We are a university robotics group that studies fast, soft grasping inspired by animals. We and our partner laboratories need a bench platform: a soft bistable gripper that waits open and snaps shut round whatever lands in it.

1. Quantity: five complete units a year, the first soon, for users who will change settings and run many trials.
2. Grasp: balls of 80 to 120 mm and light household objects up to 0.3 kg, held with the mouth up or down.
3. Speed: shut within 0.1 s of being set off.
4. Setting off: by an object of 100 g dropped from 20 mm, or by command. Sensitivity must be adjustable from the controls.
5. Waiting: it stays open without power.
6. Reopening: by itself, within 6 s. It must also be able to close slowly for gentle grasps.
7. Size: the gripper stays inside a 450 mm circle and under 400 mm high on the bench, open or shut. Electronics may lie beside it.
8. Mass: under 2 kg with electronics, without the bench supply.
9. Mounting: free-standing on a bench, or mouth down under our test frame, whose 80 mm plate has four M4 screws on a 50 mm circle.
10. Supply: our 6 V, 15 A bench unit. Dry indoor rooms only.
11. Feedback: signals for grip and for degree of opening.
12. Faults: a failed sensor must not let a drive tear the gripper apart.
13. Upkeep: laboratory staff replace the gripping part with hand tools.
14. Cost: a mid-priced research instrument. We won't pay for tooling that five units a year can't carry.

The maker should be an ordinary prototype firm, with machining, sheet work, printing and electronics assembly in reach, and outside suppliers for moulding, casting, springs and finishing.

---

**A tenth of a second rules out a motor**

The brief asks for a fast close, a slow reopening and an open state that costs no power. I estimate that a ring big enough for a 120 mm ball stores about 1.5 J. Releasing that in 80 ms takes 19 W. A standard 1 N m, 60 rpm servo gives at most 0.5 N m × 3.1 rad/s = 1.6 W. So the gripper itself must be the spring. A small drive loads it slowly, and it latches open past a threshold.

**A ring of film that turns inside out**

A solid elastomer ring could do this, but at this size it fills about 2.4 litres and breaks the 2 kg limit alone. It also needs a mould. I choose a honeycomb of 152 polypropylene sheets, each 0.1 mm thick and 25 mm wide, welded to its neighbours in alternate rows. The film weighs about 57 g: 4,140 mm² × 0.1 mm × 0.9 g/cm³ × 152. Each sheet is stiff in its plane and limp across it, so the cells open and close while the ribs keep their curve.

The sheets are quarter circles of 93 and 118 mm radius, laser-cut flat. Fifteen weld rows lie about 10 mm apart, and notches locate them on a jig's pins. Open, the ring is 346 mm across. Shut, each rib has swung 80 degrees and the mouth is 30 mm across. A 120 mm ball stops the ribs at about 65 degrees, where the mouth is 100 mm, so it is still enclosed.

The roots snap on the bead of a printed collar, which slides 35 mm down a central nose as the ring turns over.

**One drum for eight lines**

Eight winches could pull the ring open, but they would need matching. One drum takes in eight equal lengths by its geometry. With a winding diameter of 84.8 mm, 205 degrees takes in 152 mm. Each line makes less than a turn, so all lie in one layer.

The ring's 1.5 J over 152 mm takes a mean pull of 10 N from all eight lines together. I estimate 2 N of drag on each line, so the drum needs (10 + 16) N × 0.0424 m = 1.10 N m on average; the peak has yet to be worked out. The servo can't do that directly, since it stalls at 1.0 N m. A GT2 belt from 20 to 120 teeth gives 5.4 N m at stall after a tenth is lost, and 1.8 N m rated. It also leaves the centre free for the trigger.

The spool is printed nylon with bored bearing seats. It runs on two 6805 bearings, on a turned aluminium axle. The servo's pulley is printed in resin for its fine spline. At stall the belt carries 1.0 N m / 6.37 mm = 157 N. A set screw in the servo's bracket therefore bears on the axle's tail, 11 mm below the belt, and keeps most of that pull off the posts and plates. Tensioned to 20 N, the belt may jump teeth at stall, so its width and tension must be checked against its maker's limits.

**Slack lines must not tangle**

The drum can't pay out 152 mm in 80 ms, so the lines are paid out before the catch. The latched ring doesn't pull on them then, and they would spring loose on the drum. At each arm's tip an N20 gearmotor turns a rubber-tyred wheel that presses the line into a sheave and drags it outward. At 49 rpm the 19 mm tyre pays out at 49 mm/s, a tenth ahead of the drum, which runs at 44 mm/s at 10 rpm. Slipping at 2 N takes 0.019 N m, and the motor is rated for 0.05 N m.

Each line rounds a grooved bearing and two sheaves on ball bearings. Flared guide holes hold it in line. The sheaves are turned aluminium.

**A trigger that can be set**

A 50 mm cap stands over the collar, on a push rod. A landing object drives cap and collar down past the threshold, and the cap then stops on the axle's nose after 17 mm. A micro actuator inside the axle can draw the cap down through a pin in a slotted rod. A blow slides the rod past the pin, so only the cap's light spring presses on the actuator.

With the cap fully up I estimate 25 mJ to fire. Drawn down 6 mm, it needs about 1.4 mJ. The brief's object brings 0.1 kg × 9.81 × 20 mm = 20 mJ, part of which is lost in the impact, so the cap is drawn down for a catch. The actuator covers the last 1.6 mm in about 0.05 s at 30 mm/s.

**One frame, one plate, no tooling**

Deck, eight arms, sheave forks and the bowl for the collar are one piece of powder-printed nylon. A machined deck with bolted forks would add some two dozen small parts to align. Powder needs no supports under the forks, but the frame is 343 mm across and needs a large build chamber.

Four turned aluminium posts, 14 mm thick and 100 mm long, join it to a printed base plate. They leave 13 mm under the actuator, where the belt passes during assembly. Four M4 inserts on a 50 mm circle take either the bench stand or the test frame.

On a plain 80 mm stand, 15 N × 40 mm / 142 mm = 4 N on an arm's tip would overturn the gripper. The stand is therefore printed with four legs that reach 180 mm out, about as far as the arms. They are two crossed beams, 10 mm wide and 24 mm high at the stand, and only their tips touch the table. One leg passes 10 mm beside the board's carrier.

**When a switch fails**

A magnet in the spool works a Hall switch at each end of travel. Just behind each, a dog on the spool meets a stop under the bowl. Full servo torque there is 5.4 N m / 30.5 mm = 177 N. With a lever of about 15 mm, the 11 × 10.6 mm root sees roughly 13 MPa, or 26 MPa if its sharp corner doubles that. Printed nylon carries this, as it breaks at about 45 MPa. The lines see none of it.

**Leads and electronics**

Motor leads run toward the next arm in sleeving, then on to the board. Sensor leads follow the ribs, pass through slots in the deck and keep a loop for the swing. One board lies beside the stand, with a fuse for each drive. All drives stalled draw 2 + 1 + 8 × 0.35 = 5.8 A. A servo stalled on its stop would make 12 W of heat without blowing its 2.5 A fuse, so servo and actuator each have an electronic fuse as well. It lets the surge of a start pass for 0.1 s, then cuts the servo off above 1 A and the actuator above 0.5 A, half of what they draw when stalled. On average, winding takes only a fifth of the servo's stall torque, and firing takes 6 N of the actuator's 40 N. Four film pressure sensors report grip and a stretch strip reports opening. For overhead use, 17 extension leads of 1 m come in the box, one for each plug on the gripper's leads; they aren't in the model yet.

**Assembly and replacement**

The frame is fitted with switches, sheaves, tensioners, axle and spool, then screwed to the posts. The belt goes on with the servo pushed 6 mm inward. The set screw tensions it, and the foot screws are tightened before the stand goes on. The welded ring slides on the nose, the cap closes it in, and the lines are crimped to one length. To replace the ring, staff unplug its sensors, free the contacts from the plugs with a pin, draw the leads out through the deck, cut eight crimps, remove the cap with its one screw and lift the ring off.

**Check against the brief**

- Five a year without moulds or dies: met. The ring needs a simple pin jig and about 1,140 hand welds, the price of having no mould. Many trials: not shown. The film strains by 1 to 2 % at each opening, so its welds need a cycling test before release.
- Balls of 80 to 120 mm: met by geometry. Household objects: open, as any slimmer than the 30 mm mouth can fall out; the group must name the shapes it needs. The 0.3 kg load: to be tested. Mouth down it pulls with 3 N, against an estimated 4 N of hold from relaxed, frictionless film. The collar may also slide back toward the cap under a hanging load; the nose then needs a catch for it.
- Shut within 0.1 s: to be tested after a touch, with 80 ms estimated. Missed on command with the cap drawn down 6 mm: 0.05 + 0.08 = 0.13 s. Before a command, the controller therefore draws the cap down to 0.3 mm short of the threshold, and it sends the actuator's pulse at once, not up to 0.02 s later in the usual servo cycle: 0.01 + 0.08 = 0.09 s, to be tested. Whether the cap can wait so close, time after time, is to be tested too.
- Set off by 100 g from 20 mm, or by command: to be tested. Adjustable sensitivity: provided through the cap's height, which the controller sets; its range is to be tested.
- Open without power: to be tested. Polypropylene relaxes when held open, so the ring must be stored shut. An armed ring can still snap with the power off. Its 1.5 J could hit an eye, so the lines must stay wound in, which keeps it from snapping, until a catch is due. From then on, anyone near it needs safety glasses.
- Reopening within 6 s: to be tested. 205 degrees takes 3.4 s unloaded and about 4.3 s at the winding torque. Slow closing: to be tested. The actuator must draw the ring past its threshold while the drum pays out against its spring.
- Size: height met, at 331 mm shut of 400 mm allowed. The rigid parts span 364 mm. The slack lines hang in loops outside the arms, so the 450 mm circle is to be tested. Between deck and eyelet, 44 mm apart, hang 44 + 152 = 196 mm of line. Standing straight out, such a loop would reach up to 163 + √(98² − 22²) = 258 mm from the axis, beyond the 225 mm allowed, and the arms would need guides that turn it down.
- Mass: met, at about 1.75 kg of 2 kg by estimate, of which the stand with its legs is 0.17 kg. Overhead, the extension leads add about 0.1 kg, but the stand stays off.
- Mounting: met under the test frame, where the extension leads reach a board about 1 m below. Met on the bench: midway between two legs the gripper tips about a line 131 mm from its axis, so it takes 16 N × 131 mm / 51 mm = 41 N on an arm's tip to overturn it.
- Supply: met, at 5.8 A of 15 A. Dry rooms: met; nothing is sealed.
- Feedback: signals provided; calibration to be tested.
- Faults: met for the spool's overtravel, by its stops. The actuator pulling against taut lines, and a snagged ring, are to be tested. The electronic fuses cut off a stalled servo or actuator, but for up to 0.1 s before that a snag can still put 5.4 N m / 42.4 mm = 127 N on one line. At the eyelet that is 127 N / (5.6 mm × 0.2 mm) = 113 MPa on the film, which may tear, so the spool's drive needs a slip clutch.
- Replacement with hand tools: to be tested. The lines must survive the removal of their crimps, since new lines mean taking the spool out; if they don't, screwed clamps must replace the crimps. The sensors' plugs are 2.6 mm thick and don't pass the deck's 2.5 mm slots, so they are of the kind whose crimped contacts come out; these are about 2 mm wide.
- Cost: not costed. Parts, welding and assembly must be priced before release.

**Next**

Find the cap's closest setting on the first unit.

design.py (build123d, millimetres) builds the pieces and their assembly, and ends with product, the parts list, where each made piece names the folder of its shop programs. Its other words: bodies: what moves as one, the first standing still; joins: how the copies of a body hold; joints: a tree, each at 0 in the pose drawn; after: joints that move first; flexible: thin and springy; stops: copies that meet at the end of a range; couples: gears, screws, belts and cables; followers: pushed along until they touch; springs: their two ends; cables: drawn only; order: each copy with the way it comes from, and how far; show: about six seconds of the product at work; in_place: wound, tied or threaded where it sits; yearly: how many are made in a year; spec: the ratings, loads, sizes and flows of such a product; drives: what moves each axis; tools: tool points with their payload. Part 1 of 2:

FILE: design.py
"""Soft bistable gripper: a honeycomb ring of film that eight lines pull open and its own spring snaps shut."""

import math

from build123d import *


UP = (Align.CENTER, Align.CENTER, Align.MIN)
DOWN = (Align.CENTER, Align.CENTER, Align.MAX)
CUT = Mode.SUBTRACT

# Fasteners
M2_CLEAR, M3_CLEAR, M4_CLEAR, M3_SINK, M4_SINK, PIVOT_HOLE = 2.4, 3.4, 4.5, 6.8, 9, 4.2
M3_INSERT_D, M3_INSERT_L = 4, 4
M4_INSERT_D, M4_INSERT_L = 5, 6
M4_NUT_FLATS, NUT_PLAY, NUT_POCKET_DEPTH, NUT_RECESS = 7, 0.3, 2.5, 1.2
LEAD_IN = 0.4

# Stand, base plate and posts; heights are from the table
STAND_D, STAND_H, STAND_WALL, STAND_ROOF = 80, 71, 2.5, 4
STAND_SCREW_R = 25
LEG_R, LEG_W, LEG_H, LEG_TIP_H, LEG_PAD, LEG_RISE = 180, 10, 24, 8, 15, 1.5  # the stand's legs reach about as far as the arms
SPIGOT_D, SPIGOT_H = 64, 4
BASE_D, BASE_T = 232, 4
BASE_TOP = STAND_H + BASE_T
SOCKET_D, SOCKET_H, SOCKET_FLOOR, FOOT_H = 18, 15, 1, 12
FOOT_SEAT = 6  # of the screw's head, under the top of the plate
POST_D, POST_L, POST_R, POST_ANGLE, POSTS, POST_EDGE = 14, 100, 106, -25, 4, 0.5
POST_PLAY, POST_THREAD, POST_DRILLED = 0.3, 12, 15
POST_Z = BASE_TOP + SOCKET_FLOOR

# Frame; heights are from the top of its deck, x runs out along an arm
DECK_T, DECK_R, POST_SEAT = 5, 113, 1
DECK = POST_Z + POST_L - POST_SEAT + DECK_T
DECK_POCKET_R, DECK_POCKET_DEPTH, DECK_RIB = (44, 72), 2.5, 4
ARMS, ARM_W, ARM_FILLET = 8, 24, 10
PAD_FROM, PAD_TO, PAD_W, PAD_T, PAD_CORNER = 148, 171, 31, 3, 5
BOWL_R, BOWL_FOOT_R, BOWL_DEPTH, BOWL_WALL, BOWL_FLOOR, BOWL_LIP = 39, 22, 31, 3, 3, 3
LINE_D, LINE_Z, LINE_HOLE, LINE_FLARE = 0.8, -40, 3, 0.8
KNOT_ANGLE, KNOT_RISE, LEAVE_ANGLE = -315, 3, -60  # a line's wrap on the drum, from its arm
SHEAVE_D, SHEAVE_W, SHEAVE_BORE, SHEAVE_RECESS, SHEAVE_EDGE = 20, 4.8, 12.99, 15.2, 0.3
SHEAVE_ROOT_D, SHEAVE_GROOVE_R, TRACK_D, TRACK_R = 18.4, 0.5, 19.2, 1.5  # the line's groove, in the floor of the tyre's track
LINE_R = (SHEAVE_ROOT_D + LINE_D) / 2
IDLER_X, IDLER_Z = 124, LINE_Z + LINE_R
EXIT_X, EXIT_Z = 153.5, -16
RISE = math.degrees(math.atan2(EXIT_Z - IDLER_Z, EXIT_X - IDLER_X))
EXIT_SLOT_X, EXIT_SLOT_L = 157, 16  # the line leans in by 38 degrees as the mesh shuts, and touches nothing
LUG_W, LUG_GAP, LUG_SPAN, LUG_BOSS_D = 15, 6, 14, 6.5  # the line can't slip in beside a sheave
FORK_PLAY, FORK_FLARE, BOSS_RAMP, SADDLE_PLAY, SADDLE_T = 0.4, 0.8, 1.2, 0.5, 2.5
GUIDE_W, GUIDE_T, GUIDE_CORNER = 21, 3, 7
GUIDES = ((110, 0, -45), (139.5, RISE, -42))  # x, slope of the line, lower end
ROLLER_X, ROLLER_Y, ROLLER_D, ROLLER_ROOT_D, ROLLER_W = 81, -6, 13, 11.2, 7
HANGER_X, HANGER_Y, HANGER_L, HANGER_W, HANGER_GAP, HANGER_END = 82, -21, 13, 10, 8, -51
BRACKET_SCREW_X, BRACKET_SCREW_Y, PINCH_SLOT = 159, 11.5, 1.6

# Tensioner
WHEEL_X, WHEEL_Z = 172.4, -18  # in mid-slot the line sinks 0.5 into the tyre, which is the nip's spring: about 3.5 N
WHEEL_D, WHEEL_W, WHEEL_HUB_D, WHEEL_HUB_W, WHEEL_DISH_D, WHEEL_DISH = 16.5, 4.4, 6, 5.6, 12.5, 1
TYRE_BORE, TYRE_CORD = 15, 2
BRACKET_T, BRACKET_PLAY, BRACKET_NOSE = 4, 0.3, 179
MOTOR_Y, MOTOR_PLATE_T, MOTOR_PLATE_DROP = 6.8, 2, 8
GUSSET_T, WHEEL_PRESS, WHEEL_END_T, WHEEL_VENT = 2.5, 0.09, 0.8, 1.6
MOTOR_D, MOTOR_FLAT, GEARBOX_L, CAN_L, END_CAP_L = 12, 10, 9, 13.6, 1.4  # N20 gearmotor
MOTOR_HOLES, SHAFT_D, SHAFT_FLAT, SHAFT_L, TERMINAL_PITCH = 9, 3, 2.5, 10, 8

# Spool, its axle and the trigger; heights are from the top of the deck
SPOOL_D, DRUM_D, DRUM_W, DRUM_WALL, SPOOL_FLANGE_T, SPOOL_HUB_D = 96, 84, 8, 2.5, 2, 45
BELT_PITCH, BELT_W, BELT_T, BELT_GROOVE, BELT_GROOVE_DEPTH, BELT_CORD = 2, 6, 0.7, 1.2, 0.75, 0.25  # GT2
SPOOL_TEETH, SERVO_TEETH, TEETH_W, BELT_FLANGE_T, BELT_FLANGE_H = 120, 20, 7, 1.2, 2.5
BELT_Z = LINE_Z - DRUM_W / 2 - SPOOL_FLANGE_T - TEETH_W / 2
SPOOL_BOTTOM = BELT_Z - TEETH_W / 2 - BELT_FLANGE_T
MAIN_BORE, MAIN_D, MAIN_W, MAIN_SEAT = 25, 37, 7, 36.96  # bearing 6805
SMALL_BORE, SMALL_D, SMALL_W, SMALL_FLANGE_D, SMALL_FLANGE_T = 4, 13, 5, 15, 1  # bearing F624
AXLE_FLANGE_D, AXLE_FLANGE_T, AXLE_SHOULDER_D, AXLE_SHOULDER_H, AXLE_SCREW_R = 40, 5, 27.5, 0.5, 15.5
AXLE_PILOT_D, AXLE_NOSE_D, AXLE_TAIL, AXLE_LEAD_IN, AXLE_BORE, AXLE_SCREWS = 18, 9, 9, 1, 18.2, 4
UPPER_BEARING_Z = -BOWL_DEPTH - AXLE_FLANGE_T - AXLE_SHOULDER_H - MAIN_W
SPACER_RING_D, SPACER_RING_BORE, SPACER_RING_L = 28, 25.2, UPPER_BEARING_Z - SPOOL_BOTTOM - MAIN_W
SPACER_PILOT_D, SPACER_PILOT_T = 28.6, 2
CIRCLIP_GROOVE_D, CIRCLIP_GROOVE_W, CIRCLIP_T, CIRCLIP_D = 23.9, 1.3, 1.2, 29  # DIN 471, 25 mm
ACTUATOR_D, ACTUATOR_L, ACTUATOR_Z, ACTUATOR_SCREW_R, ACTUATOR_SCREW_HEAD, STROKE = 18, 52, -40, 6.6, 2, 16
PLUNGER_D, PLUNGER_OUT, PLUNGER_EYE = 4, 23, 2.5  # the eye is a cross hole, so far from the end
PIN_D, PIN_L, PIN_ROOM, PIN_ACCESS = 2, 6, 7, 2.5  # spring pin ISO 8752, up to 2.4 across before it is driven in
ROD_BORE, ROD_D, ROD_THREAD, ROD_DRILLED, ROD_EDGE, ROD_SOCKET, ROD_SEAT = 6, 5.95, 7.5, 10, 0.3, 6.2, 2
ROD_HOLLOW, ROD_SLOT, ROD_TAIL, ROD_SLOT_SPARE = 4.1, PIN_ACCESS, 2, 0.6
SPRING_WIRE, SPRING_D, SPRING_COILS, SPRING_FREE, SPRING_L = 0.25, 3.6, 30, 42, 28  # 0.4 N fitted, twice the weight of cap and rod
CAP_D, CAP_T, CAP_Z, CAP_TRAVEL, CAP_BORE = 50, 6, 46.5, 17, 9.4

# The spool's end stops and end switches, between bowl and drum
SPOOL_TURN = 205  # 152 mm of line lets the mouth shut to 30 across
STOP_ANGLE, STOP_ARC, STOP_R, STOP_Z, DOG_ARC = 102.5, 20, (25, 36), -41, 14  # the stop passes inside the lines' knots
MAGNET_D, MAGNET_T, MAGNET_SEAT, MAGNET_R, MAGNET_ANGLE, MAGNET_BOSS_D = 6, 3, 6.2, 34, 157.5, 9
HALL_L, HALL_W, HALL_H, HALL_FLANGE_T, HALL_HOLES, HALL_Z, HALL_POST_D = 23, 14, 6, 3, 14, -26.5, 8
HALL_BEYOND = 6  # degrees past the magnet's two ends: each switch trips at the edge of its field, just before the stop

# Servo drive; x runs out from the spool through the servo
SERVO_ANGLE, SERVO_R = -161, 73
SERVO_L, SERVO_W, SERVO_H, SERVO_NOSE = 40.5, 20, 37, 10  # standard servo
SERVO_TAB_Z, SERVO_TAB_T, SERVO_TAB_L, SERVO_HOLES = 27.5, 2.5, 54.5, (49, 10)
SERVO_BOSS_H, SPLINE_D, SPLINE_ROOT_D, SPLINE_H, SPLINE_TEETH = 2.5, 5.9, 5.3, 4, 25
SERVO_MID = SERVO_R + SERVO_NOSE - SERVO_L / 2
GROMMET, GROMMET_Z = (4, 7, 5), 6  # where the servo's lead leaves
SERVO_FOOT_T, SERVO_FOOT_W, SERVO_FOOT_HOLES, SERVO_WALL, SERVO_PLAY = 4, 42, (30, 33), 2, 0.3
BELT_IN, BELT_OUT = 6, 1.5  # the bracket's way: pushed in, the belt has 10.6 to spare and passes over either flange
STRUT_ANGLE, STRUT_R, STRUT_Z = -15, 20, -60.5  # the tension screw points at the axle's tail, past the servo's pulley; its height is from the deck
STRUT_L, STRUT_W, STRUT_H, STRUT_ROOT, TENSION_SCREW_L = 10, 12, 8, 2, 16
SERVO_Z = BASE_TOP + SERVO_FOOT_T + SERVO_PLAY
SPLINE_TOP = SERVO_Z + SERVO_H + SERVO_BOSS_H + SPLINE_H
PULLEY_HUB_D, PULLEY_GRIP, PULLEY_WEB = 13, 3.5, 4

# Mesh; heights are from the top of the deck, on which it rests
SHEETS = 152
FILM = 0.1  # heat-sealable oriented PP, E = 2.5 GPa
RIBS, WEDGE = SHEETS // 2, 360 / SHEETS  # a rib is a left and a right sheet that share a fin
ARC_IN, ARC_OUT, ARC_X, ARC_SPAN, ROOT_ANGLE = 93, 118, 80.5, 90, -38.5
ARC_MID = (ARC_IN + ARC_OUT) / 2
ROWS, FIN_ARC, BOND_ARC, NOTCH_D = 15, 6.5, 0.8, 1.2  # rows of welds; degrees of arc that a fin and a weld take; a notch marks each row
ROOT_BOND_ARC, BOND_TAPER = 2.4, 0.2  # toward the root the cells open less, and longer welds keep them as stiff
ROW_ARC = (ARC_SPAN - 2 * FIN_ARC + BOND_ARC) / (ROWS - 1)
PIVOT_ARC, BEAD_D, BEAD_PLAY, COLLAR_WEB = 2.6, 6, 0.2, 1.2
COLLAR_D, COLLAR_NECK, COLLAR_BORE = 12.5, 6, 9.3
EYE_ARC, EYE_R, EYE_D, EYE_BARREL_D, EYE_BORE, EYE_T = 86.8, 111, 10, 5.6, 4.6, 0.8
SLEEVE_L, SLEEVE_W, SLEEVE_T, SLEEVE_DROP, SLEEVE_LEAN = 8, 4.4, 2.8, 20, 20
SWING, ROOT_TRAVEL = 80, 35
FIRED = 60  # the spool's angle at which the root has sunk as far as the cap can go
LINED = [int(j * RIBS / ARMS + 0.5) for j in range(ARMS)]  # a line on every 19th sheet
PLAIN = [k for k in range(RIBS) if k not in LINED]
PADDED, PAD_ROW = [LINED[j] + 5 for j in range(0, ARMS, 2)], 10  # ribs with a pressure sensor
GAUGED, GAUGE_ROW = LINED[3] + 4, 7  # the rib with the stretch sensor
TAB_W, TAB_T, TAB_L, LEAD_ROW = 1.2, 0.3, 12, 3  # the stretch sensor's tabs, and the cell that the leads go down
SEAT_L, SEAT_W, SEAT_T, SEAT_BEND_R, SEAT_LIFT, SEAT_TAB_W, SEAT_TAB_L = 12, 11, 0.5, 0.5, 0.4, 4, 10  # under a pressure sensor
SENSOR_D, SENSOR_T, SENSOR_TAIL_L, SENSOR_TAIL_W = 9, 0.3, 9, 4
LEAD_SLOT_R, LEAD_SLOT, LEAD_EYE_R, LEAD_EYE_Z, LEAD_EYE_D, LEAD_EYE_BORE = 53, (14, 2.5), 58, -9, 9, 5  # the leads' way through and under the deck

# Electronics on the table
CARRIER_AT, CARRIER_L, CARRIER_W, CARRIER_T, CARRIER_CORNER = (98, 157), 166, 100, 3, 2
BOARD_AT, BOARD_L, BOARD_W, BOARD_T, BOARD_HOLES, SPACER_H = (92, 153), 120, 76, 1.6, (110, 66), 5
BOARD_Z, BOARD_CORNER, BOARD_HOLE = CARRIER_T + SPACER_H, 2, 3.2
MOTOR_SOCKETS = [(12 * k - 42, -31) for k in range(ARMS)]
SENSOR_SOCKETS = [(10 * k - 44, 31) for k in range(5)]
HALL_SOCKETS = [(10, 31), (22, 31)]
SERVO_SOCKET, ACTUATOR_SOCKET, SUPPLY_SOCKET = (54, -12), (-54, -12), (54, 17)
WIRE_D, PIN_PITCH, PLUG_L = 1.3, 2.5, 16


def on_arc(angle, radius):
    """A point in a rib's plane, so many degrees along the sheet from its root."""
    a = math.radians(ROOT_ANGLE + angle)
    return Vector(ARC_X + radius * math.sin(a), 0, ARC_OUT - radius * math.cos(a))


def row_arc(row):
    return FIN_ARC + row * ROW_ARC - BOND_ARC / 2


def rib_angle(k):
    return (2 * k - 0.5) * WEDGE


def pulley_d(teeth):
    return teeth * BELT_PITCH / math.pi - 2 * BELT_CORD


PIVOT, EYE = on_arc(PIVOT_ARC, ARC_MID), on_arc(EYE_ARC, EYE_R)
NOSE_TOP = CAP_Z - CAP_TRAVEL
AXLE_END = SPOOL_BOTTOM - AXLE_TAIL
COLLAR_FOOT = BOWL_FLOOR - BOWL_DEPTH + ACTUATOR_SCREW_HEAD + ROOT_TRAVEL
PLUNGER_TOP = ACTUATOR_Z + PLUNGER_OUT
PIN_Z = PLUNGER_TOP - PLUNGER_EYE
ROD_Z = PIN_Z - PIN_D / 2 - ROD_TAIL
ROD_L, ROD_HOLLOW_L, ROD_SLOT_L = CAP_Z + ROD_SEAT - ROD_Z, PLUNGER_TOP + SPRING_L - ROD_Z, PIN_D + CAP_TRAVEL + ROD_SLOT_SPARE
HALL_PLACES = [Rot(0, 0, MAGNET_ANGLE + angle) * Pos(MAGNET_R, 0, HALL_Z) for angle in (-HALL_BEYOND, SPOOL_TURN + HALL_BEYOND)]
HALL_POSTS = [place * Pos(HALL_W / 2, s * HALL_HOLES / 2) for place in HALL_PLACES for s in (-1, 1)]


# ---------------------------------------------------------------- the mesh


def creases():
    """Each crease in the middle of a sheet's film: its two ends, and the normals of the faces before and after it.
    The sheet zigzags between its two neighbours; the two creases of a free face meet on the axis, so the face is flat."""
    apex = Vector(FILM / 2 / math.tan(math.radians(WEDGE / 2)), FILM / 2, 0)
    reach = (ARC_OUT - ARC_IN) / 2 + 1.5

    def lifted(point, far):
        return Vector(point.X, apex.Y + far * (point.X - apex.X) * math.tan(math.radians(WEDGE)), point.Z)

    lines = [[lifted(on_arc(-1, ARC_MID + s), 0) for s in (-reach, reach)]]
    for row in range(ROWS - 1):
        middle = row_arc(row) + ROW_ARC / 2
        half = (ROW_ARC - max(BOND_ARC, ROOT_BOND_ARC - BOND_TAPER * row)) / 2
        centre = on_arc(middle, ARC_MID)
        across = (on_arc(middle, ARC_OUT) - centre).normalized()
        for way in (-1, 1):
            point = on_arc(middle + way * half, ARC_MID)
            heading = (across + (point - centre) * (across.X / (centre.X - apex.X))).normalized()
            lines.append([lifted(point + heading * s, (row + (way > 0)) % 2) for s in (-reach, reach)])
    lines.append([lifted(on_arc(ARC_SPAN + 1, ARC_MID + s), 0) for s in (-reach, reach)])
    normals = [(a[1] - a[0]).cross(b[0] - a[0]).normalized() for a, b in zip(lines, lines[1:])]
    return list(zip(lines, [normals[0], *normals], [*normals, normals[-1]]))


def sheet_outline(eye):
    """The quarter circle, with the keyhole that snaps over the collar's bead, and the notches that lie against the welding jig's pins."""
    with BuildSketch() as outline:
        with BuildLine():
            inner, outer = (CenterArc((ARC_X, ARC_OUT), r, 270 + ROOT_ANGLE, ARC_SPAN) for r in (ARC_IN, ARC_OUT))
            Line(inner @ 0, outer @ 0)
            Line(inner @ 1, outer @ 1)
        make_face()
        with Locations(*[(p.X, p.Z) for p in (on_arc(row_arc(row), ARC_OUT) for row in range(ROWS))]):
            Circle(NOTCH_D / 2, mode=CUT)
        with Locations((PIVOT.X, PIVOT.Z)):
            Circle(BEAD_D / 2 + BEAD_PLAY, mode=CUT)
            for angle in (180, 180 - SWING):
                Rectangle(2 * BEAD_D, COLLAR_WEB + 2 * BEAD_PLAY, rotation=angle, align=(Align.MIN, Align.CENTER), mode=CUT)
            mouth = [Vector(-2 * BEAD_D, 0).rotate(Axis.Z, -angle) for angle in (SWING, 0)]
            Polygon((0, 0), *mouth, align=None, mode=CUT)
        if eye:
            with Locations((EYE.X, EYE.Z)):
                Circle(EYE_BARREL_D / 2 + 0.1, mode=CUT)
    return outline.sketch


def sheet(left, eye):
    # The sheet is flat film and has no set: the ring bends it, by 1 to 2 % of strain when open, and every cell draws the ring shut.
    # It is drawn as it sits in the open ring, with sharp creases for its S-bends
    sections = []
    for (a, b), before, after in creases():
        mitre = (before + after) * (FILM / 2 / (1 + before.dot(after)))
        sections.append(Face(Wire.make_polygon([a - mitre, b - mitre, b + mitre, a + mitre])))
    outline = Plane.XZ * sheet_outline(eye)
    with BuildPart() as part:
        loft(sections, ruled=True)
        extrude(outline, amount=10, both=True, mode=Mode.INTERSECT)
        if not left:
            mirror(about=Plane.XZ, mode=Mode.REPLACE)
    return part.part


def make_left_sheet():
    return sheet(left=True, eye=False)


def make_right_sheet():
    return sheet(left=False, eye=False)


def make_left_eye_sheet():
    return sheet(left=True, eye=True)


def make_right_eye_sheet():
    return sheet(left=False, eye=True)


def make_sensor_seat():
    """A firm back for a pressure sensor: it lies across one cell, and its tab is welded to the cell's wall.
    Its origin is on that wall's edge"""
    with BuildPart() as part:
        with BuildSketch(Plane.YZ) as side:
            with Locations((-SEAT_T, SEAT_LIFT + SEAT_T)):
                Rectangle(SEAT_W + SEAT_T, SEAT_TAB_L + SEAT_T, align=(Align.MIN, Align.MAX))
            with Locations((0, SEAT_LIFT)):
                Rectangle(SEAT_W, SEAT_TAB_L, align=(Align.MIN, Align.MAX), mode=CUT)
            fillet(side.vertices().sort_by_distance((-SEAT_T, SEAT_LIFT + SEAT_T))[0], SEAT_BEND_R + SEAT_T)
            fillet(side.vertices().sort_by_distance((0, SEAT_LIFT))[0], SEAT_BEND_R)
        extrude(amount=SEAT_TAB_W / 2, both=True)
        with Locations((0, SEAT_W, SEAT_LIFT)):
            Box(SEAT_L, SEAT_W - SEAT_BEND_R - SEAT_T, SEAT_T, align=(Align.CENTER, Align.MAX, Align.MIN))
    return part.part


def make_root_collar():
    # The roots of the sheets swing on its bead. It slides on the axle's nose, from the cap down to the actuator's screws
    with BuildPart() as part:
        with Locations((0, 0, COLLAR_NECK)):
            Cylinder(COLLAR_D / 2, PIVOT.Z + COLLAR_NECK - COLLAR_FOOT, align=DOWN)
        Cylinder(PIVOT.X, COLLAR_WEB)
        Torus(PIVOT.X, BEAD_D / 2)
        with Locations((0, 0, COLLAR_NECK)):
            Hole(COLLAR_BORE / 2)
        chamfer(circles(part, COLLAR_BORE), LEAD_IN)
    return part.part


def make_cap():
    """What lands on it pushes the root over its threshold, and then bears on the axle's nose. Its origin is the middle of its underside."""
    boss = CAP_Z - PIVOT.Z - COLLAR_NECK
    with BuildPart() as part:
        Cylinder(CAP_D / 2, CAP_T, align=UP)
        chamfer(part.edges().filter_by(GeomType.CIRCLE), LEAD_IN)
        Cylinder(COLLAR_D / 2, boss, align=DOWN)  # passes over the nose, and is the collar's upper stop
        Cylinder(CAP_BORE / 2, boss, align=DOWN, mode=CUT)
        Cylinder(ROD_SOCKET / 2, ROD_SEAT, align=UP, mode=CUT)
        chamfer([circles(part, d).sort_by(Axis.Z)[0] for d in (CAP_BORE, ROD_SOCKET)], LEAD_IN)
        with Locations((0, 0, CAP_T)):
            CounterSinkHole(M3_CLEAR / 2, M3_SINK / 2, CAP_T, 90)
    return part.part


def make_push_rod():
    # It sleeves the spring and the actuator's plunger. The plunger's pin can draw it down by the slot's lower end, and keeps it from turning;
    # a push on the cap slides it past the pin and never reaches the actuator
    with BuildPart() as part:
        Cylinder(ROD_D / 2, ROD_L, align=UP)
        chamfer(part.edges().filter_by(GeomType.CIRCLE), ROD_EDGE)
        tapped_hole(Plane((0, 0, ROD_L), z_dir=(0, 0, -1)), 3, 0.5, ROD_THREAD, ROD_DRILLED)
        Cylinder(ROD_HOLLOW / 2, ROD_HOLLOW_L, align=UP, mode=CUT)
        chamfer(circles(part, ROD_HOLLOW).sort_by(Axis.Z)[0], ROD_EDGE)
        with BuildSketch(Plane.XZ), Locations((0, ROD_TAIL + ROD_SLOT_L / 2)):
            SlotOverall(ROD_SLOT_L, ROD_SLOT, rotation=90)
        extrude(amount=ROD_D, both=True, mode=CUT)
    return part.part


def make_cap_spring():
    # Lifts the cap again while the mesh is shut
    with BuildPart() as part:
        Cylinder(SPRING_D / 2, SPRING_L, align=UP)
        Cylinder(SPRING_D / 2 - SPRING_WIRE, SPRING_L, align=UP, mode=CUT)
    return part.part


# ---------------------------------------------------------------- frame


def circles(part, d):
    return part.edges().filter_by(GeomType.CIRCLE).filter_by(lambda edge: abs(2 * edge.radius - d) < 0.001)


def tapped_hole(mouth, d, pitch, thread, drilled):
    """Cuts a blind tapped hole that runs along the plane's z, and ends in the drill's point."""
    core = (d - pitch) / 2
    side = [(0, 0), (d / 2, 0), (d / 2, thread), (core, thread), (core, drilled), (0, drilled + core / math.tan(math.radians(59)))]
    revolve(mouth * (Plane.XZ * Face(Wire.make_polygon(side))), Axis(mouth.origin, mouth.z_dir), mode=CUT)


def sector(radii, start, arc):
    """Part of a ring, anticlockwise from the angle start."""
    with BuildSketch() as section:
        with BuildLine():
            inner, outer = (CenterArc((0, 0), r, start, arc) for r in radii)
            Line(inner @ 0, outer @ 0)
            Line(inner @ 1, outer @ 1)
        make_face()
    return section.sketch


def fork_gap(wheel_d, bearing_w, gap, reach):
    """The room in a fork that opens toward -y: a flared mouth, ramped bosses that meet only the inner ring,
    and a saddle that stops the wheel at its bolt and keeps the line in the groove."""
    saddle, half = wheel_d / 2 + SADDLE_PLAY, (bearing_w + FORK_PLAY) / 2
    side = [(0, gap / 2), (2 * FORK_FLARE - reach, gap / 2), (-reach, gap / 2 + FORK_FLARE)]
    with BuildPart() as part:
        Cylinder(saddle, gap)
        with BuildSketch(Plane.YZ):
            Polygon(*side, *[(y, -z) for y, z in reversed(side)], align=None)
        extrude(amount=saddle, both=True)
        with Locations(Plane.XY.offset(half), Plane.YX.offset(half)):
            Cone(LUG_BOSS_D / 2, LUG_BOSS_D / 2 + BOSS_RAMP, gap / 2 - half, align=UP, mode=CUT)
        Cylinder(PIVOT_HOLE / 2, LUG_SPAN)
    return part.part


def line_guides():
    """What hangs under one arm: two pairs of lugs, two guide plates, the roller's hanger and an eye for leads."""
    sheave_gap, roller_gap = fork_gap(SHEAVE_D, SMALL_W, LUG_GAP, LUG_W / 2), fork_gap(ROLLER_D, ROLLER_W, HANGER_GAP, ROLLER_D / 2)
    with BuildPart() as part:
        for x, z in ((IDLER_X, IDLER_Z), (EXIT_X, EXIT_Z)):
            with BuildSketch(Plane.XZ):
                with Locations((x, z)):
                    Circle(LUG_W / 2)
                    Rectangle(LUG_W, -z - PAD_T, align=(Align.CENTER, Align.MIN))
            extrude(amount=LUG_SPAN / 2, both=True)
            with Locations(Plane.XZ * Location((x, z))):
                add(sheave_gap, mode=CUT)
            with BuildSketch(Plane.XZ.offset(-LUG_SPAN / 2)), Locations((x, z)):  # holds the nut against turning
                RegularPolygon((M4_NUT_FLATS + NUT_PLAY) / 2, 6, major_radius=False)
            extrude(amount=NUT_RECESS, mode=CUT)
        with Locations((IDLER_X, 0, -DECK_T)):
            Box(LUG_W, LUG_GAP, -DECK_T - IDLER_Z - SHEAVE_D / 2 - SADDLE_PLAY - SADDLE_T, align=DOWN, mode=CUT)
        for x, slope, end in GUIDES:
            with BuildSketch(Plane.YZ.offset(x)) as plate:
                with Locations((0, end)):
                    Rectangle(GUIDE_W, -end - PAD_T, align=(Align.CENTER, Align.MIN))
                fillet(plate.vertices().group_by(Axis.Y)[0], GUIDE_CORNER)
            extrude(amount=GUIDE_T / 2, both=True)
            # The hole lies along the line, and flares to both sides
            a = math.radians(slope)
            hole = Pos(x, 0, IDLER_Z + (x - IDLER_X) * math.tan(a) - LINE_R / math.cos(a))
            with Locations(*[hole * Rot(0, turn - slope, 0) for turn in (-90, 90)]):
                Cone(LINE_HOLE / 2, LINE_HOLE / 2 + LINE_FLARE, GUIDE_T, align=UP, mode=CUT)
        with BuildSketch(Plane.XY.offset(LINE_Z)):
            with Locations((ROLLER_X, ROLLER_Y)):
                Circle(ROLLER_D / 2)
            with Locations((HANGER_X, HANGER_Y)):
                Rectangle(HANGER_L, HANGER_W)
            with BuildLine():
                Polyline((ROLLER_X - ROLLER_D / 2, ROLLER_Y), (HANGER_X - HANGER_L / 2, HANGER_Y), (HANGER_X + HANGER_L / 2, HANGER_Y), (ROLLER_X + ROLLER_D / 2, ROLLER_Y), close=True)
            make_face()
        extrude(amount=LUG_SPAN / 2, both=True)
        with BuildSketch(Plane.YZ.offset(HANGER_X)) as column:
            with Locations((HANGER_Y, HANGER_END)):
                Rectangle(HANGER_W, -HANGER_END - PAD_T, align=(Align.CENTER, Align.MIN))
            fillet(column.vertices().group_by(Axis.Y)[0], 3)
        extrude(amount=HANGER_L / 2, both=True)
        with Locations(Pos(ROLLER_X, ROLLER_Y, LINE_Z) * Rot(0, 0, 180)):
            add(roller_gap, mode=CUT)
        with BuildSketch(Plane.XY.offset(LINE_Z + LUG_SPAN / 2)):  # the nut slides in from the side, and needs no spanner
            with Locations((ROLLER_X, ROLLER_Y)):
                Circle(ROLLER_D / 2 - 0.5)
                RegularPolygon((M4_NUT_FLATS + NUT_PLAY) / 2, 6, major_radius=False, rotation=30, mode=CUT)
                Rectangle(M4_NUT_FLATS + NUT_PLAY, ROLLER_D, align=(Align.CENTER, Align.MIN), mode=CUT)
        extrude(amount=NUT_POCKET_DEPTH)
        with BuildSketch(Plane.XZ), Locations((LEAD_EYE_R, LEAD_EYE_Z)):
            Circle(LEAD_EYE_D / 2)
            Rectangle(LEAD_EYE_D, -LEAD_EYE_Z - PAD_T, align=(Align.CENTER, Align.MIN))
            Circle(LEAD_EYE_BORE / 2, mode=CUT)
        extrude(amount=DECK_RIB / 2, both=True)
    return part.part


def make_frame():
    guides, stop = line_guides(), Pos(0, 0, STOP_Z) * sector(STOP_R, STOP_ANGLE - STOP_ARC / 2, STOP_ARC)
    with BuildPart() as part:
        # Deck and arms
        with BuildSketch() as plan:
            Circle(DECK_R)
            with PolarLocations(0, ARMS):
                Rectangle(PAD_FROM, ARM_W, align=(Align.MIN, Align.CENTER))
            fillet(plan.vertices().filter_by(lambda v: abs(math.hypot(v.X, v.Y) - DECK_R) < 0.01 and abs(v.Y) > 1), ARM_FILLET)
        extrude(amount=-DECK_T)
        with BuildSketch(Plane.XY.offset(-DECK_T)):
            Circle(DECK_POCKET_R[1])
            Circle(DECK_POCKET_R[0], mode=CUT)
            with PolarLocations(0, ARMS):
                Rectangle(DECK_R, DECK_RIB, align=(Align.MIN, Align.CENTER), mode=CUT)
        extrude(amount=DECK_POCKET_DEPTH, mode=CUT)
        with BuildSketch(), Locations(*[Rot(0, 0, rib_angle(k)) * Pos(LEAD_SLOT_R, 0) for k in (*PADDED, GAUGED)]):
            SlotOverall(*LEAD_SLOT)
        extrude(amount=-DECK_T, mode=CUT)
        # A pad at each tip, slotted for the motor bracket
        with BuildSketch(mode=Mode.PRIVATE) as pad:
            with Locations((PAD_FROM, 0)):
                Rectangle(PAD_TO - PAD_FROM, PAD_W, align=(Align.MIN, Align.CENTER))
            fillet(pad.vertices().group_by(Axis.X)[-1].sort_by(Axis.Y)[0], PAD_CORNER)
            with Locations((BRACKET_SCREW_X, BRACKET_SCREW_Y), (BRACKET_SCREW_X, -BRACKET_SCREW_Y)):
                SlotCenterToCenter(PINCH_SLOT, M3_CLEAR, mode=CUT)
        with BuildSketch():
            with PolarLocations(0, ARMS):
                add(pad.sketch)
        extrude(amount=-PAD_T)
        with PolarLocations(0, ARMS):
            add(guides)
        with BuildSketch(), PolarLocations(EXIT_SLOT_X, ARMS):
            SlotOverall(EXIT_SLOT_L, LINE_HOLE)
        extrude(amount=EXIT_Z, mode=CUT)
        # The spool's stop, and two posts for each of its end switches
        extrude(stop, amount=-STOP_Z - DECK_T)
        with Locations(*HALL_POSTS):
            Cylinder(HALL_POST_D / 2, -HALL_Z - DECK_T + DECK_POCKET_DEPTH, align=UP)
            Cylinder(M3_INSERT_D / 2, M3_INSERT_L + 3, align=UP, mode=CUT)
        # The bowl takes the root of the closed mesh, which slides in over its round lip, and carries the spool's axle
        for wall, floor, mode in ((0, 0, Mode.ADD), (BOWL_WALL, BOWL_FLOOR, CUT)):
            with BuildSketch(Plane.XZ):
                with BuildLine():
                    side = RadiusArc((BOWL_R - wall, 0), (BOWL_FOOT_R - wall, floor - BOWL_DEPTH), BOWL_R)
                    Polyline(side @ 1, (0, floor - BOWL_DEPTH), (0, 0), side @ 0)
                make_face()
            revolve(axis=Axis.Z, mode=mode)
        fillet(circles(part, 2 * (BOWL_R - BOWL_WALL)).sort_by(Axis.Z)[-1], BOWL_LIP)
        with Locations((0, 0, -BOWL_DEPTH)):
            Cylinder(AXLE_PILOT_D / 2 + 0.15, BOWL_FLOOR, align=UP, mode=CUT)
            with PolarLocations(AXLE_SCREW_R, AXLE_SCREWS, 45):
                Cylinder(M3_CLEAR / 2, BOWL_FLOOR, align=UP, mode=CUT)
        # Seats and screw holes of the posts
        with PolarLocations(POST_R, POSTS, POST_ANGLE):
            with Locations((0, 0, POST_SEAT - DECK_T)):
                Cylinder((POST_D + POST_PLAY) / 2, POST_SEAT, align=DOWN, mode=CUT)
            CounterSinkHole(M4_CLEAR / 2, M4_SINK / 2, DECK_T, 90)
    return part.part


def make_sheave():
    with BuildPart() as part:
        Cylinder(SHEAVE_D / 2, SHEAVE_W)
        Cylinder(SHEAVE_BORE / 2, SHEAVE_W, mode=CUT)
        with Locations((0, 0, SMALL_W / 2 - SMALL_FLANGE_T)):  # the bearing's flange stops on this shoulder
            Cylinder(SHEAVE_RECESS / 2, SMALL_FLANGE_T, align=UP, mode=CUT)
        chamfer(circles(part, SHEAVE_D) + circles(part, SHEAVE_BORE), SHEAVE_EDGE)
        Torus(TRACK_D / 2 + TRACK_R, TRACK_R, mode=CUT)
        Torus(SHEAVE_ROOT_D / 2 + SHEAVE_GROOVE_R, SHEAVE_GROOVE_R, mode=CUT)
    return part.part


def make_motor_bracket():
    """A fork that slides on the exit sheave's lugs to set the pinch. Its origin lies on the motor's axis."""
    top, tip, back = -WHEEL_Z, PAD_TO - WHEEL_X, -MOTOR_D / 2
    face = MOTOR_Y - MOTOR_PLATE_T
    with BuildPart() as part:
        with BuildSketch(Plane.XY.offset(top - PAD_T)) as plan:
            with Locations((tip, 0)):
                Rectangle(PAD_TO - PAD_FROM - 1, PAD_W, align=(Align.MAX, Align.CENTER))
            fillet(plan.vertices().group_by(Axis.X)[-1].sort_by(Axis.Y)[0], PAD_CORNER)
            with Locations((back, 0)):
                Rectangle(PAD_W, LUG_SPAN + 2 * BRACKET_PLAY, align=(Align.MAX, Align.CENTER), mode=CUT)
            with Locations(*[(BRACKET_SCREW_X - WHEEL_X, y) for y in (-BRACKET_SCREW_Y, BRACKET_SCREW_Y)]):
                Circle(M3_INSERT_D / 2, mode=CUT)
        extrude(amount=-BRACKET_T)
        # The block over the gearbox, and the plate that takes the N20's face screws
        with BuildSketch(Plane.XZ.offset(-face)):
            nose, roof = BRACKET_NOSE - WHEEL_X, MOTOR_D / 2 + BRACKET_PLAY
            step = tip + PINCH_SLOT / 2
            Polygon((back, roof), (nose, roof), (nose, top), (step, top), (step, top - PAD_T), (back, top - PAD_T), align=None)
        extrude(amount=face - PAD_W / 2)
        fillet(part.edges().filter_by(Axis.Z).group_by(Axis.X)[-1].sort_by(Axis.Y)[-1], 1.5)
        with BuildSketch(Plane.XZ.offset(-face)) as plate:
            with Locations((back, -MOTOR_PLATE_DROP)):
                Rectangle(nose - back, MOTOR_PLATE_DROP + roof, align=Align.MIN)
            fillet(plate.vertices().group_by(Axis.Y)[0].sort_by(Axis.X)[-1], 3)
        extrude(amount=-MOTOR_PLATE_T)
        # A cheek behind the gearbox braces the plate
        with Locations((-MOTOR_FLAT / 2 - BRACKET_PLAY, face, top - PAD_T - BRACKET_T)):
            Box(GUSSET_T, PAD_W / 2 - face, top - PAD_T - BRACKET_T + MOTOR_PLATE_DROP, align=(Align.MAX, Align.MIN, Align.MAX))
        with Locations(Plane.XZ.offset(-face)):
            Cylinder(4.3 / 2, MOTOR_PLATE_T, align=DOWN, mode=CUT)
            with GridLocations(0, MOTOR_HOLES, 1, 2):
                Cylinder(1.9 / 2, MOTOR_PLATE_T, align=DOWN, mode=CUT)
        with Locations(Plane.YZ.offset(nose) * Location((12.5, 11))):
            Cylinder(1, 3, align=DOWN, mode=CUT)
    return part.part


def d_shaft(d):
    with BuildSketch() as section:
        Circle(d / 2)
        with Locations((SHAFT_FLAT - SHAFT_D / 2, 0)):
            Rectangle(d, d, align=(Align.MIN, Align.CENTER), mode=CUT)
    return section.sketch


def make_tension_wheel():
    """The flat carries its torque. It is pressed on until the shaft meets the floor of its bore, which puts the tyre in line with the sheave."""
    floor = SHAFT_L - MOTOR_Y
    bore = Pos(0, 0, floor) * d_shaft(SHAFT_D - WHEEL_PRESS)
    with BuildPart() as part:
        Cylinder(WHEEL_D / 2, WHEEL_W)
        Torus((TYRE_BORE + TYRE_CORD) / 2, TYRE_CORD / 2, mode=CUT)
        with Locations((0, 0, WHEEL_W / 2), (0, 0, -WHEEL_W / 2)):
            Cylinder(WHEEL_DISH_D / 2, 2 * WHEEL_DISH, mode=CUT)
        with Locations((0, 0, -WHEEL_HUB_W / 2)):
            Cylinder(WHEEL_HUB_D / 2, WHEEL_HUB_W / 2 + floor + WHEEL_END_T, align=UP)
            Cone(SHAFT_D / 2 + LEAD_IN, SHAFT_FLAT - SHAFT_D / 2 - 0.1, 1, align=UP, mode=CUT)
        extrude(bore, amount=-SHAFT_L, mode=CUT)
        Cylinder(WHEEL_VENT / 2, floor + WHEEL_END_T, align=UP, mode=CUT)
    return part.part


# ---------------------------------------------------------------- spool and its drive


def belt_teeth(teeth):
    """The section of a GT2 pulley."""
    with BuildSketch() as section:
        Circle(pulley_d(teeth) / 2)
        with PolarLocations(pulley_d(teeth) / 2, teeth):
            SlotOverall(2 * BELT_GROOVE_DEPTH, BELT_GROOVE, mode=CUT)
    return section.sketch


def spline(play):
    """The section of a standard servo's 25-tooth spline."""
    corners = [Vector((SPLINE_ROOT_D if k % 2 else SPLINE_D) / 2 + play, 0).rotate(Axis.Z, k * 180 / SPLINE_TEETH) for k in range(2 * SPLINE_TEETH)]
    return Face(Wire.make_polygon(corners))


def make_spool():
    """Drum and 120-tooth pulley in one. Its origin is the middle of its underside."""
    drum = LINE_Z - SPOOL_BOTTOM
    web, hub_top = drum - DRUM_W / 2, UPPER_BEARING_Z + MAIN_W - SPOOL_BOTTOM
    teeth = Pos(0, 0, BELT_FLANGE_T) * belt_teeth(SPOOL_TEETH)
    rim, top = pulley_d(SPOOL_TEETH) / 2, drum + DRUM_W / 2 + SPOOL_FLANGE_T
    starts = (STOP_ANGLE + STOP_ARC / 2, STOP_ANGLE - STOP_ARC / 2 - SPOOL_TURN - DOG_ARC)
    dogs = [Pos(0, 0, web) * sector((SPOOL_HUB_D / 2 - 1, DRUM_D / 2 - 1), start, DOG_ARC) for start in starts]
    with BuildPart() as part:
        Cylinder(rim + BELT_FLANGE_H, BELT_FLANGE_T, align=UP)
        extrude(teeth, amount=TEETH_W)
        with Locations((0, 0, drum)):
            Cylinder(SPOOL_D / 2, DRUM_W + 2 * SPOOL_FLANGE_T)
        with BuildSketch(Plane.XZ):
            with Locations((DRUM_D / 2, drum)):
                RectangleRounded(SPOOL_D, DRUM_W, 1, align=(Align.MIN, Align.CENTER))
        revolve(axis=Axis.Z, mode=CUT)
        # Hollow above and below the web; the lines are knotted inside the drum
        with Locations((0, 0, web)):
            Cylinder(DRUM_D / 2 - DRUM_WALL, 2 * DRUM_W, align=UP, mode=CUT)
        Cylinder(rim - DRUM_WALL - BELT_GROOVE_DEPTH, web - SPOOL_FLANGE_T, align=UP, mode=CUT)
        Cylinder(SPOOL_HUB_D / 2, hub_top, align=UP)
        with Locations((0, 0, drum + KNOT_RISE)), PolarLocations(DRUM_D / 2, ARMS):
            Cylinder(LINE_D / 2 + 0.3, 3 * DRUM_WALL, rotation=(0, 90, 0), mode=CUT)
        # Two dogs meet the frame's stop at the ends of the travel, and a magnet works the end switches
        for dog in dogs:
            extrude(dog, amount=top - web)
        with Locations(Rot(0, 0, MAGNET_ANGLE) * Pos(MAGNET_R, 0, top)):
            Cylinder(MAGNET_BOSS_D / 2, top - web, align=DOWN)
            Cylinder(MAGNET_SEAT / 2, MAGNET_T, align=DOWN, mode=CUT)
        # Two bearing seats with a shoulder between them, and a rib that centres the spacer
        Cylinder(SPACER_PILOT_D / 2, hub_top, align=UP, mode=CUT)
        with Locations((0, 0, 0), (0, 0, (hub_top + SPACER_PILOT_T) / 2)):
            Cylinder(MAIN_D / 2 - 1.5, (hub_top - SPACER_PILOT_T) / 2, align=UP, mode=CUT)
        with Locations((0, 0, 0), (0, 0, hub_top - MAIN_W)):
            Cylinder(MAIN_SEAT / 2, MAIN_W, align=UP, mode=CUT)
        seats = circles(part, MAIN_SEAT).sort_by(Axis.Z)
        chamfer([seats[0], seats[-1], circles(part, MAGNET_SEAT).sort_by(Axis.Z)[-1]], LEAD_IN)
    return part.part


def make_axle():
    # Carries the spool outside and the actuator inside; its nose guides the push rod and the collar, and stops the cap
    flange = -BOWL_DEPTH - AXLE_FLANGE_T
    steps = (
        (MAIN_BORE, AXLE_END, flange - AXLE_SHOULDER_H),
        (AXLE_SHOULDER_D, flange - AXLE_SHOULDER_H, flange),
        (AXLE_FLANGE_D, flange, -BOWL_DEPTH),
        (AXLE_PILOT_D, -BOWL_DEPTH, BOWL_FLOOR - BOWL_DEPTH),
        (AXLE_NOSE_D, BOWL_FLOOR - BOWL_DEPTH, NOSE_TOP),
    )
    with BuildPart() as part:
        for d, start, end in steps:
            with Locations((0, 0, start)):
                Cylinder(d / 2, end - start, align=UP)
        chamfer(circles(part, MAIN_BORE).sort_by(Axis.Z)[0], AXLE_LEAD_IN)
        chamfer([circles(part, d).sort_by(Axis.Z)[-1] for d in (AXLE_PILOT_D, AXLE_NOSE_D)], LEAD_IN)
        with BuildSketch(Plane.XY.offset(SPOOL_BOTTOM)):
            Circle(MAIN_BORE)
            Circle(CIRCLIP_GROOVE_D / 2, mode=CUT)
        extrude(amount=-CIRCLIP_GROOVE_W, mode=CUT)
        with Locations((0, 0, AXLE_END)):
            Cylinder(AXLE_BORE / 2, ACTUATOR_Z - AXLE_END, align=UP, mode=CUT)
        chamfer(circles(part, AXLE_BORE).sort_by(Axis.Z)[0], LEAD_IN)
        with Locations((0, 0, NOSE_TOP)):
            CounterSinkHole(ROD_BORE / 2, ROD_BORE / 2 + LEAD_IN, NOSE_TOP - ACTUATOR_Z, 90)
            with PolarLocations(ACTUATOR_SCREW_R, 2):
                Hole(M2_CLEAR / 2, NOSE_TOP - ACTUATOR_Z)
            with PolarLocations(AXLE_SCREW_R, AXLE_SCREWS, 45):
                Hole(3 / 2, NOSE_TOP - flange)
        # Room for the drive pin, and the cross hole through which it is pressed in
        with Locations((0, 0, ACTUATOR_Z)):
            Cylinder(PIN_ROOM / 2, PLUNGER_OUT, align=UP, mode=CUT)
        with Locations(Plane.XZ * Location((0, PIN_Z))):
            Cylinder(PIN_ACCESS / 2, 2 * AXLE_NOSE_D, mode=CUT)
    return part.part


def make_bearing_spacer():
    # Between the inner rings of the spool's bearings
    with BuildPart() as part:
        Cylinder(SPACER_RING_D / 2, SPACER_RING_L, align=UP)
        Cylinder(SPACER_RING_BORE / 2, SPACER_RING_L, align=UP, mode=CUT)
    return part.part


def make_servo_pulley():
    """20 teeth. Its origin is the end of the servo's spline."""
    belt = DECK + BELT_Z - SPLINE_TOP
    teeth = Pos(0, 0, belt) * belt_teeth(SERVO_TEETH)
    socket = spline(0.05)
    with BuildPart() as part:
        with Locations((0, 0, -PULLEY_GRIP)):
            Cylinder(PULLEY_HUB_D / 2, PULLEY_GRIP + belt - TEETH_W / 2, align=UP)
        extrude(teeth, amount=TEETH_W / 2, both=True)
        with Locations(*[(0, 0, belt + s * (TEETH_W + BELT_FLANGE_T) / 2) for s in (-1, 1)]):
            Cylinder(pulley_d(SERVO_TEETH) / 2 + BELT_FLANGE_H, BELT_FLANGE_T)
        extrude(socket, amount=-PULLEY_GRIP, mode=CUT)
        Cylinder(M3_CLEAR / 2, PULLEY_WEB, align=UP, mode=CUT)
        with Locations((0, 0, PULLEY_WEB)):
            Cylinder(6.2 / 2, 2 * belt, align=UP, mode=CUT)
    return part.part


def make_servo_bracket():
    """Its origin is under the middle of the servo, which slides in from behind with its lead on."""
    seat = SERVO_Z - BASE_TOP + SERVO_TAB_Z
    width, lean = SERVO_W + 2 * SERVO_PLAY, math.radians(STRUT_ANGLE)
    with BuildPart() as part:
        with BuildSketch():
            RectangleRounded(SERVO_TAB_L + 3, SERVO_FOOT_W, 3)
            with GridLocations(*SERVO_FOOT_HOLES, 2, 2):
                Circle(M3_INSERT_D / 2, mode=CUT)
        extrude(amount=SERVO_FOOT_T)
        with BuildSketch() as walls:
            RectangleRounded(SERVO_TAB_L + 3, width + 2 * SERVO_WALL, 2)
            with Locations((0, width / 2)):  # open at the back
                Rectangle(SERVO_L + 2 * SERVO_PLAY, SERVO_FOOT_W, align=(Align.CENTER, Align.MAX), mode=CUT)
            chamfer(walls.vertices().group_by(Axis.Y)[0].sort_by_distance((0, 0))[:2], 1)
        extrude(amount=seat)
        with Locations((-SERVO_L / 2, 0, SERVO_FOOT_T)):  # a window in the front
            Box(SERVO_L / 2, SERVO_FOOT_W, SERVO_TAB_Z - 5, align=(Align.MIN, Align.CENTER, Align.MIN), mode=CUT)
        with Locations((0, 0, seat)), GridLocations(*SERVO_HOLES, 2, 2):
            Cylinder(M3_INSERT_D / 2, M3_INSERT_L + 3, align=DOWN, mode=CUT)
        with Locations((-SERVO_L / 2, GROMMET[1] / 2 + 1, SERVO_FOOT_T)):  # the lead's slot, also open at the back
            Box(SERVO_W, SERVO_FOOT_W, 2 * GROMMET_Z, align=(Align.CENTER, Align.MAX, Align.MIN), mode=CUT)
        # A strut holds the tension screw, which bears on the axle just under the belt and keeps its pull off the plates and posts
        with BuildSketch(Plane.XZ.offset(width / 2 + SERVO_WALL)):
            wall, foot, level = -(SERVO_TAB_L + 3) / 2, SERVO_FOOT_T + 2 * GROMMET_Z, DECK + STRUT_Z - BASE_TOP
            nose, top = STRUT_R / math.cos(lean) + (width / 2 + SERVO_WALL) * math.tan(lean) - SERVO_MID, level + STRUT_H / 2
            Polygon((nose, top), (nose, top - STRUT_H), (wall, foot), (wall + STRUT_ROOT, foot), (wall + STRUT_ROOT, seat), (wall, seat), (nose + STRUT_L, top), align=None)
        extrude(amount=-STRUT_W)
        with Locations(Pos(-SERVO_MID, 0, level) * Rot(0, 0, STRUT_ANGLE) * Pos(STRUT_R, 0) * Rot(0, 90, 0)):
            Box(3 * STRUT_H, 2 * STRUT_W, STRUT_L, align=DOWN, mode=CUT)
            Cylinder(M3_INSERT_D / 2, M3_INSERT_L, align=UP, mode=CUT)
            Cylinder(M3_CLEAR / 2, STRUT_L + STRUT_ROOT, align=UP, mode=CUT)
    return part.part


# ---------------------------------------------------------------- base


def make_post():
    with BuildPart() as part:
        Cylinder(POST_D / 2, POST_L, align=UP)
        chamfer(part.edges().filter_by(GeomType.CIRCLE), POST_EDGE)
        for mouth in (Plane.XY, Plane((0, 0, POST_L), z_dir=(0, 0, -1))):
            tapped_hole(mouth, 4, 0.7, POST_THREAD, POST_DRILLED)
    return part.part


def make_base_plate():
    """Its origin is the middle of its top."""
    with BuildPart() as part:
        Cylinder(BASE_D / 2, BASE_T, align=DOWN)
        fillet(part.edges().filter_by(GeomType.CIRCLE), 1)
        with PolarLocations(POST_R, POSTS, POST_ANGLE):
            Cylinder(SOCKET_D / 2, SOCKET_H, align=UP)
            Cylinder(SOCKET_D / 2, BASE_T + FOOT_H, align=DOWN)
            with Locations((0, 0, SOCKET_FLOOR)):
                Cylinder((POST_D + POST_PLAY) / 2, SOCKET_H, align=UP, mode=CUT)
            with Locations((0, 0, -FOOT_SEAT)):
                Cylinder(8 / 2, FOOT_H, align=DOWN, mode=CUT)
                Cylinder(M4_CLEAR / 2, SOCKET_H, align=UP, mode=CUT)
        chamfer(circles(part, POST_D + POST_PLAY).group_by(Axis.Z)[-1] + circles(part, SOCKET_D).group_by(Axis.Z)[0], LEAD_IN)
        with Locations((0, 0, -BASE_T)):  # centres it on the stand
            Cylinder(SPIGOT_D / 2, SPIGOT_H, align=DOWN)
            Cylinder(STAND_SCREW_R - 7, SPIGOT_H, align=DOWN, mode=CUT)
        with Locations((0, 0, -BASE_T - SPIGOT_H)), PolarLocations(STAND_SCREW_R, 4, 45):
            Cylinder(M4_INSERT_D / 2, M4_INSERT_L + 0.8, align=UP, mode=CUT)
        # The servo's bracket is screwed from below, through slots that tension the belt
        with BuildSketch(), Locations(Rot(0, 0, SERVO_ANGLE) * Pos(SERVO_MID + (BELT_OUT - BELT_IN) / 2, 0)), GridLocations(*SERVO_FOOT_HOLES, 2, 2):
            SlotCenterToCenter(BELT_IN + BELT_OUT, M3_CLEAR)
        extrude(amount=-BASE_T, mode=CUT)
    return part.part

def make_stand():
    with BuildPart() as part:
        Cylinder(STAND_D / 2, STAND_H, align=UP)
        Cylinder(STAND_D / 2 - STAND_WALL, STAND_H - SPIGOT_H - STAND_ROOF, align=UP, mode=CUT)
        with Locations((0, 0, STAND_H)):
            Cylinder(SPIGOT_D / 2 + 0.2, SPIGOT_H, align=DOWN, mode=CUT)
            Hole(STAND_SCREW_R - 8)
            with PolarLocations(STAND_SCREW_R, 4, 45):
                Hole(M4_CLEAR / 2)
        chamfer(circles(part, SPIGOT_D + 0.4).sort_by(Axis.Z)[-1], LEAD_IN)
        # Two crossed beams make four legs. They pass between the stand's screws, and only their tips touch the table
        root = (STAND_D - STAND_WALL) / 2
        for plane in (Plane.XZ, Plane.YZ):
            with BuildSketch(plane):
                Polygon((-LEG_R, 0), (LEG_R, 0), (LEG_R, LEG_TIP_H), (root, LEG_H), (-root, LEG_H), (-LEG_R, LEG_TIP_H), align=None)
            extrude(amount=LEG_W / 2, both=True)
        Cylinder(LEG_R - LEG_PAD, LEG_RISE, align=UP, mode=CUT)
    return part.part


def make_carrier_sheet():
    with BuildPart() as part:
        with BuildSketch():
            RectangleRounded(CARRIER_L, CARRIER_W, CARRIER_CORNER)
        extrude(amount=CARRIER_T)
        with Locations(Location(Vector(BOARD_AT) - Vector(CARRIER_AT), (180, 0, 0))), GridLocations(*BOARD_HOLES, 2, 2):
            CounterSinkHole(M3_CLEAR / 2, M3_SINK / 2, CARRIER_T, 90)
    return part.part


def make_controller_board():
    with BuildPart() as part:
        with BuildSketch():
            RectangleRounded(BOARD_L, BOARD_W, BOARD_CORNER)
            with GridLocations(*BOARD_HOLES, 2, 2):
                Circle(BOARD_HOLE / 2, mode=CUT)
        extrude(amount=BOARD_T)
    return part.part


# ---------------------------------------------------------------- bought parts


def ring(bore, d, height):
    with BuildPart() as part:
        Cylinder(d / 2, height, align=UP)
        Cylinder(bore / 2, height, align=UP, mode=CUT)
    return part.part


def screw(d, length, head_d, head_h, key=None, dome=0.0, countersunk=False):
    """With a hexagon socket of that key, or else a cross recess."""
    top = 0 if countersunk else head_h
    with BuildPart() as part:
        Cylinder(d / 2, length, align=DOWN)
        chamfer(part.edges().sort_by(Axis.Z)[0], d / 10)
        if countersunk:
            Cone(d / 2, head_d / 2, head_h, align=DOWN)
        else:
            Cylinder(head_d / 2, head_h, align=UP)
            fillet(part.edges().sort_by(Axis.Z)[-1], dome or d / 10)
        with BuildSketch(Plane.XY.offset(top)):
            if key:
                RegularPolygon(key / 2, 6, major_radius=False)
            else:
                Rectangle(d, d / 4)
                Rectangle(d / 4, d)
        extrude(amount=-0.6 * head_h, mode=CUT)
    return part.part


def nut(d, flats, height, lock=0.0):
    with BuildPart() as part:
        Cylinder(0.58 * flats, height, align=UP)
        chamfer(part.edges().filter_by(GeomType.CIRCLE), 0.08 * flats)
        with BuildSketch():
            RegularPolygon(flats / 2, 6, major_radius=False)
            Circle(d / 2, mode=CUT)
        extrude(amount=height, mode=Mode.INTERSECT)
        if lock:  # the collar that holds the nylon ring
            with Locations((0, 0, height)):
                Cone(0.47 * flats, 0.4 * flats, lock, align=UP)
                Cylinder(d / 2, lock, align=UP, mode=CUT)
    return part.part


def insert(d, outside, length):
    with BuildPart() as part:
        Cylinder(outside / 2, length, align=DOWN)
        Cylinder(d / 2, length, align=DOWN, mode=CUT)
    return part.part


def make_flanged_screw():
    with BuildPart() as part:
        Cylinder(3 / 2, 8, align=DOWN)
        chamfer(part.edges().sort_by(Axis.Z)[0], 0.3)
        Cylinder(5.2 / 2, 1.65, align=UP)
        fillet(part.edges().sort_by(Axis.Z)[-1], 1)
        Cylinder(6.9 / 2, 0.6, align=UP)
        with BuildSketch(Plane.XY.offset(1.65)):
            RegularPolygon(1, 6, major_radius=False)
        extrude(amount=-1, mode=CUT)
    return part.part


def make_tension_screw():
    with BuildPart() as part:
        Cylinder(3 / 2, TENSION_SCREW_L, align=DOWN)
        chamfer(part.edges().sort_by(Axis.Z)[0], 0.35)
        with BuildSketch():
            RegularPolygon(1.5 / 2, 6, major_radius=False)
        extrude(amount=-2, mode=CUT)
    return part.part


def make_drive_pin():
    with BuildPart() as part:
        Cylinder(PIN_D / 2, PIN_L, align=UP)
        chamfer(part.edges().filter_by(GeomType.CIRCLE), 0.2)
        Cylinder(PIN_D / 2 - 0.4, PIN_L, align=UP, mode=CUT)
        Box(PIN_D, 0.2, PIN_L, align=(Align.MIN, Align.CENTER, Align.MIN), mode=CUT)
    return part.part


def make_magnet():
    with BuildPart() as part:
        Cylinder(MAGNET_D / 2, MAGNET_T, align=UP)
    return part.part


def make_end_switch():
    """A Hall switch with a flange along its side. Its origin is the middle of its head's mounting face."""
    with BuildPart() as part:
        Box(HALL_W / 2, HALL_L, HALL_H, align=DOWN)
        with BuildSketch(), Locations((HALL_W / 2, 0)):
            Rectangle(HALL_W / 2, HALL_L)
            with GridLocations(0, HALL_HOLES, 1, 2):
                SlotCenterToCenter(3, M3_CLEAR, rotation=90, mode=CUT)
        extrude(amount=-HALL_FLANGE_T)
    return part.part


def make_flanged_ring():
    with BuildPart() as part:
        Cylinder(SMALL_D / 2, SMALL_W, align=UP)
        with Locations((0, 0, SMALL_W)):
            Cylinder(SMALL_FLANGE_D / 2, SMALL_FLANGE_T, align=DOWN)
        Cylinder(7 / 2, SMALL_W, align=UP, mode=CUT)
    return part.part


def make_roller():
    with BuildPart() as part:
        Cylinder(ROLLER_D / 2, ROLLER_W - 0.4)
        Cylinder(7 / 2, ROLLER_W, mode=CUT)
        Torus(ROLLER_ROOT_D / 2 + 2, 2, mode=CUT)
    return part.part


def make_tyre():
    with BuildPart() as part:
        Torus((TYRE_BORE + TYRE_CORD) / 2, TYRE_CORD / 2)
    return part.part


def make_motor_gearbox():
    """Three brass plates on two pillars. All the motor's parts have their origin on its face, the shaft along z."""
    with BuildPart() as part:
        with BuildSketch(*[Plane.XY.offset(z) for z in (0, -5.4, 1 - GEARBOX_L)]):
            RectangleRounded(MOTOR_FLAT, MOTOR_D, 1)
        extrude(amount=-1)
        with Locations((3.4, -4.4), (-3.4, 4.4)):
            Cylinder(1.2, GEARBOX_L, align=DOWN)
        with Locations((-2.4, -3.2, -1), (2.4, 3.2, -1)):
            Cylinder(0.5, GEARBOX_L - 2, align=DOWN)
            with Locations((0, 0, -2.4), (0, 0, -3.5), (0, 0, -5.8)):
                Cylinder(2.2, 0.7, align=DOWN)
        Cylinder(2, 0.7, align=UP)
        Cylinder(SHAFT_D / 2 + 0.03, 2, mode=CUT)
        with GridLocations(0, MOTOR_HOLES, 1, 2):
            Cylinder(1.6 / 2, 1, align=DOWN, mode=CUT)
        with Locations((0, 0, -5.4)):
            Cylinder(0.53, 1, align=DOWN, mode=CUT)
    return part.part


def can_section():
    with BuildSketch() as section:
        Circle(MOTOR_D / 2)
        Rectangle(MOTOR_FLAT, MOTOR_D, mode=Mode.INTERSECT)
    return section.sketch


def make_motor_can():
    section = Pos(0, 0, -GEARBOX_L) * can_section()
    with BuildPart() as part:
        extrude(section, amount=-CAN_L)
        with BuildSketch(Plane.YZ.offset(MOTOR_FLAT / 2), Plane.YZ.offset(-MOTOR_FLAT / 2)):
            with Locations((0, -GEARBOX_L - CAN_L / 2)), GridLocations(4, 0, 2, 1):
                SlotOverall(4.5, 0.8, rotation=90)
        extrude(amount=0.3, both=True, mode=CUT)
    return part.part
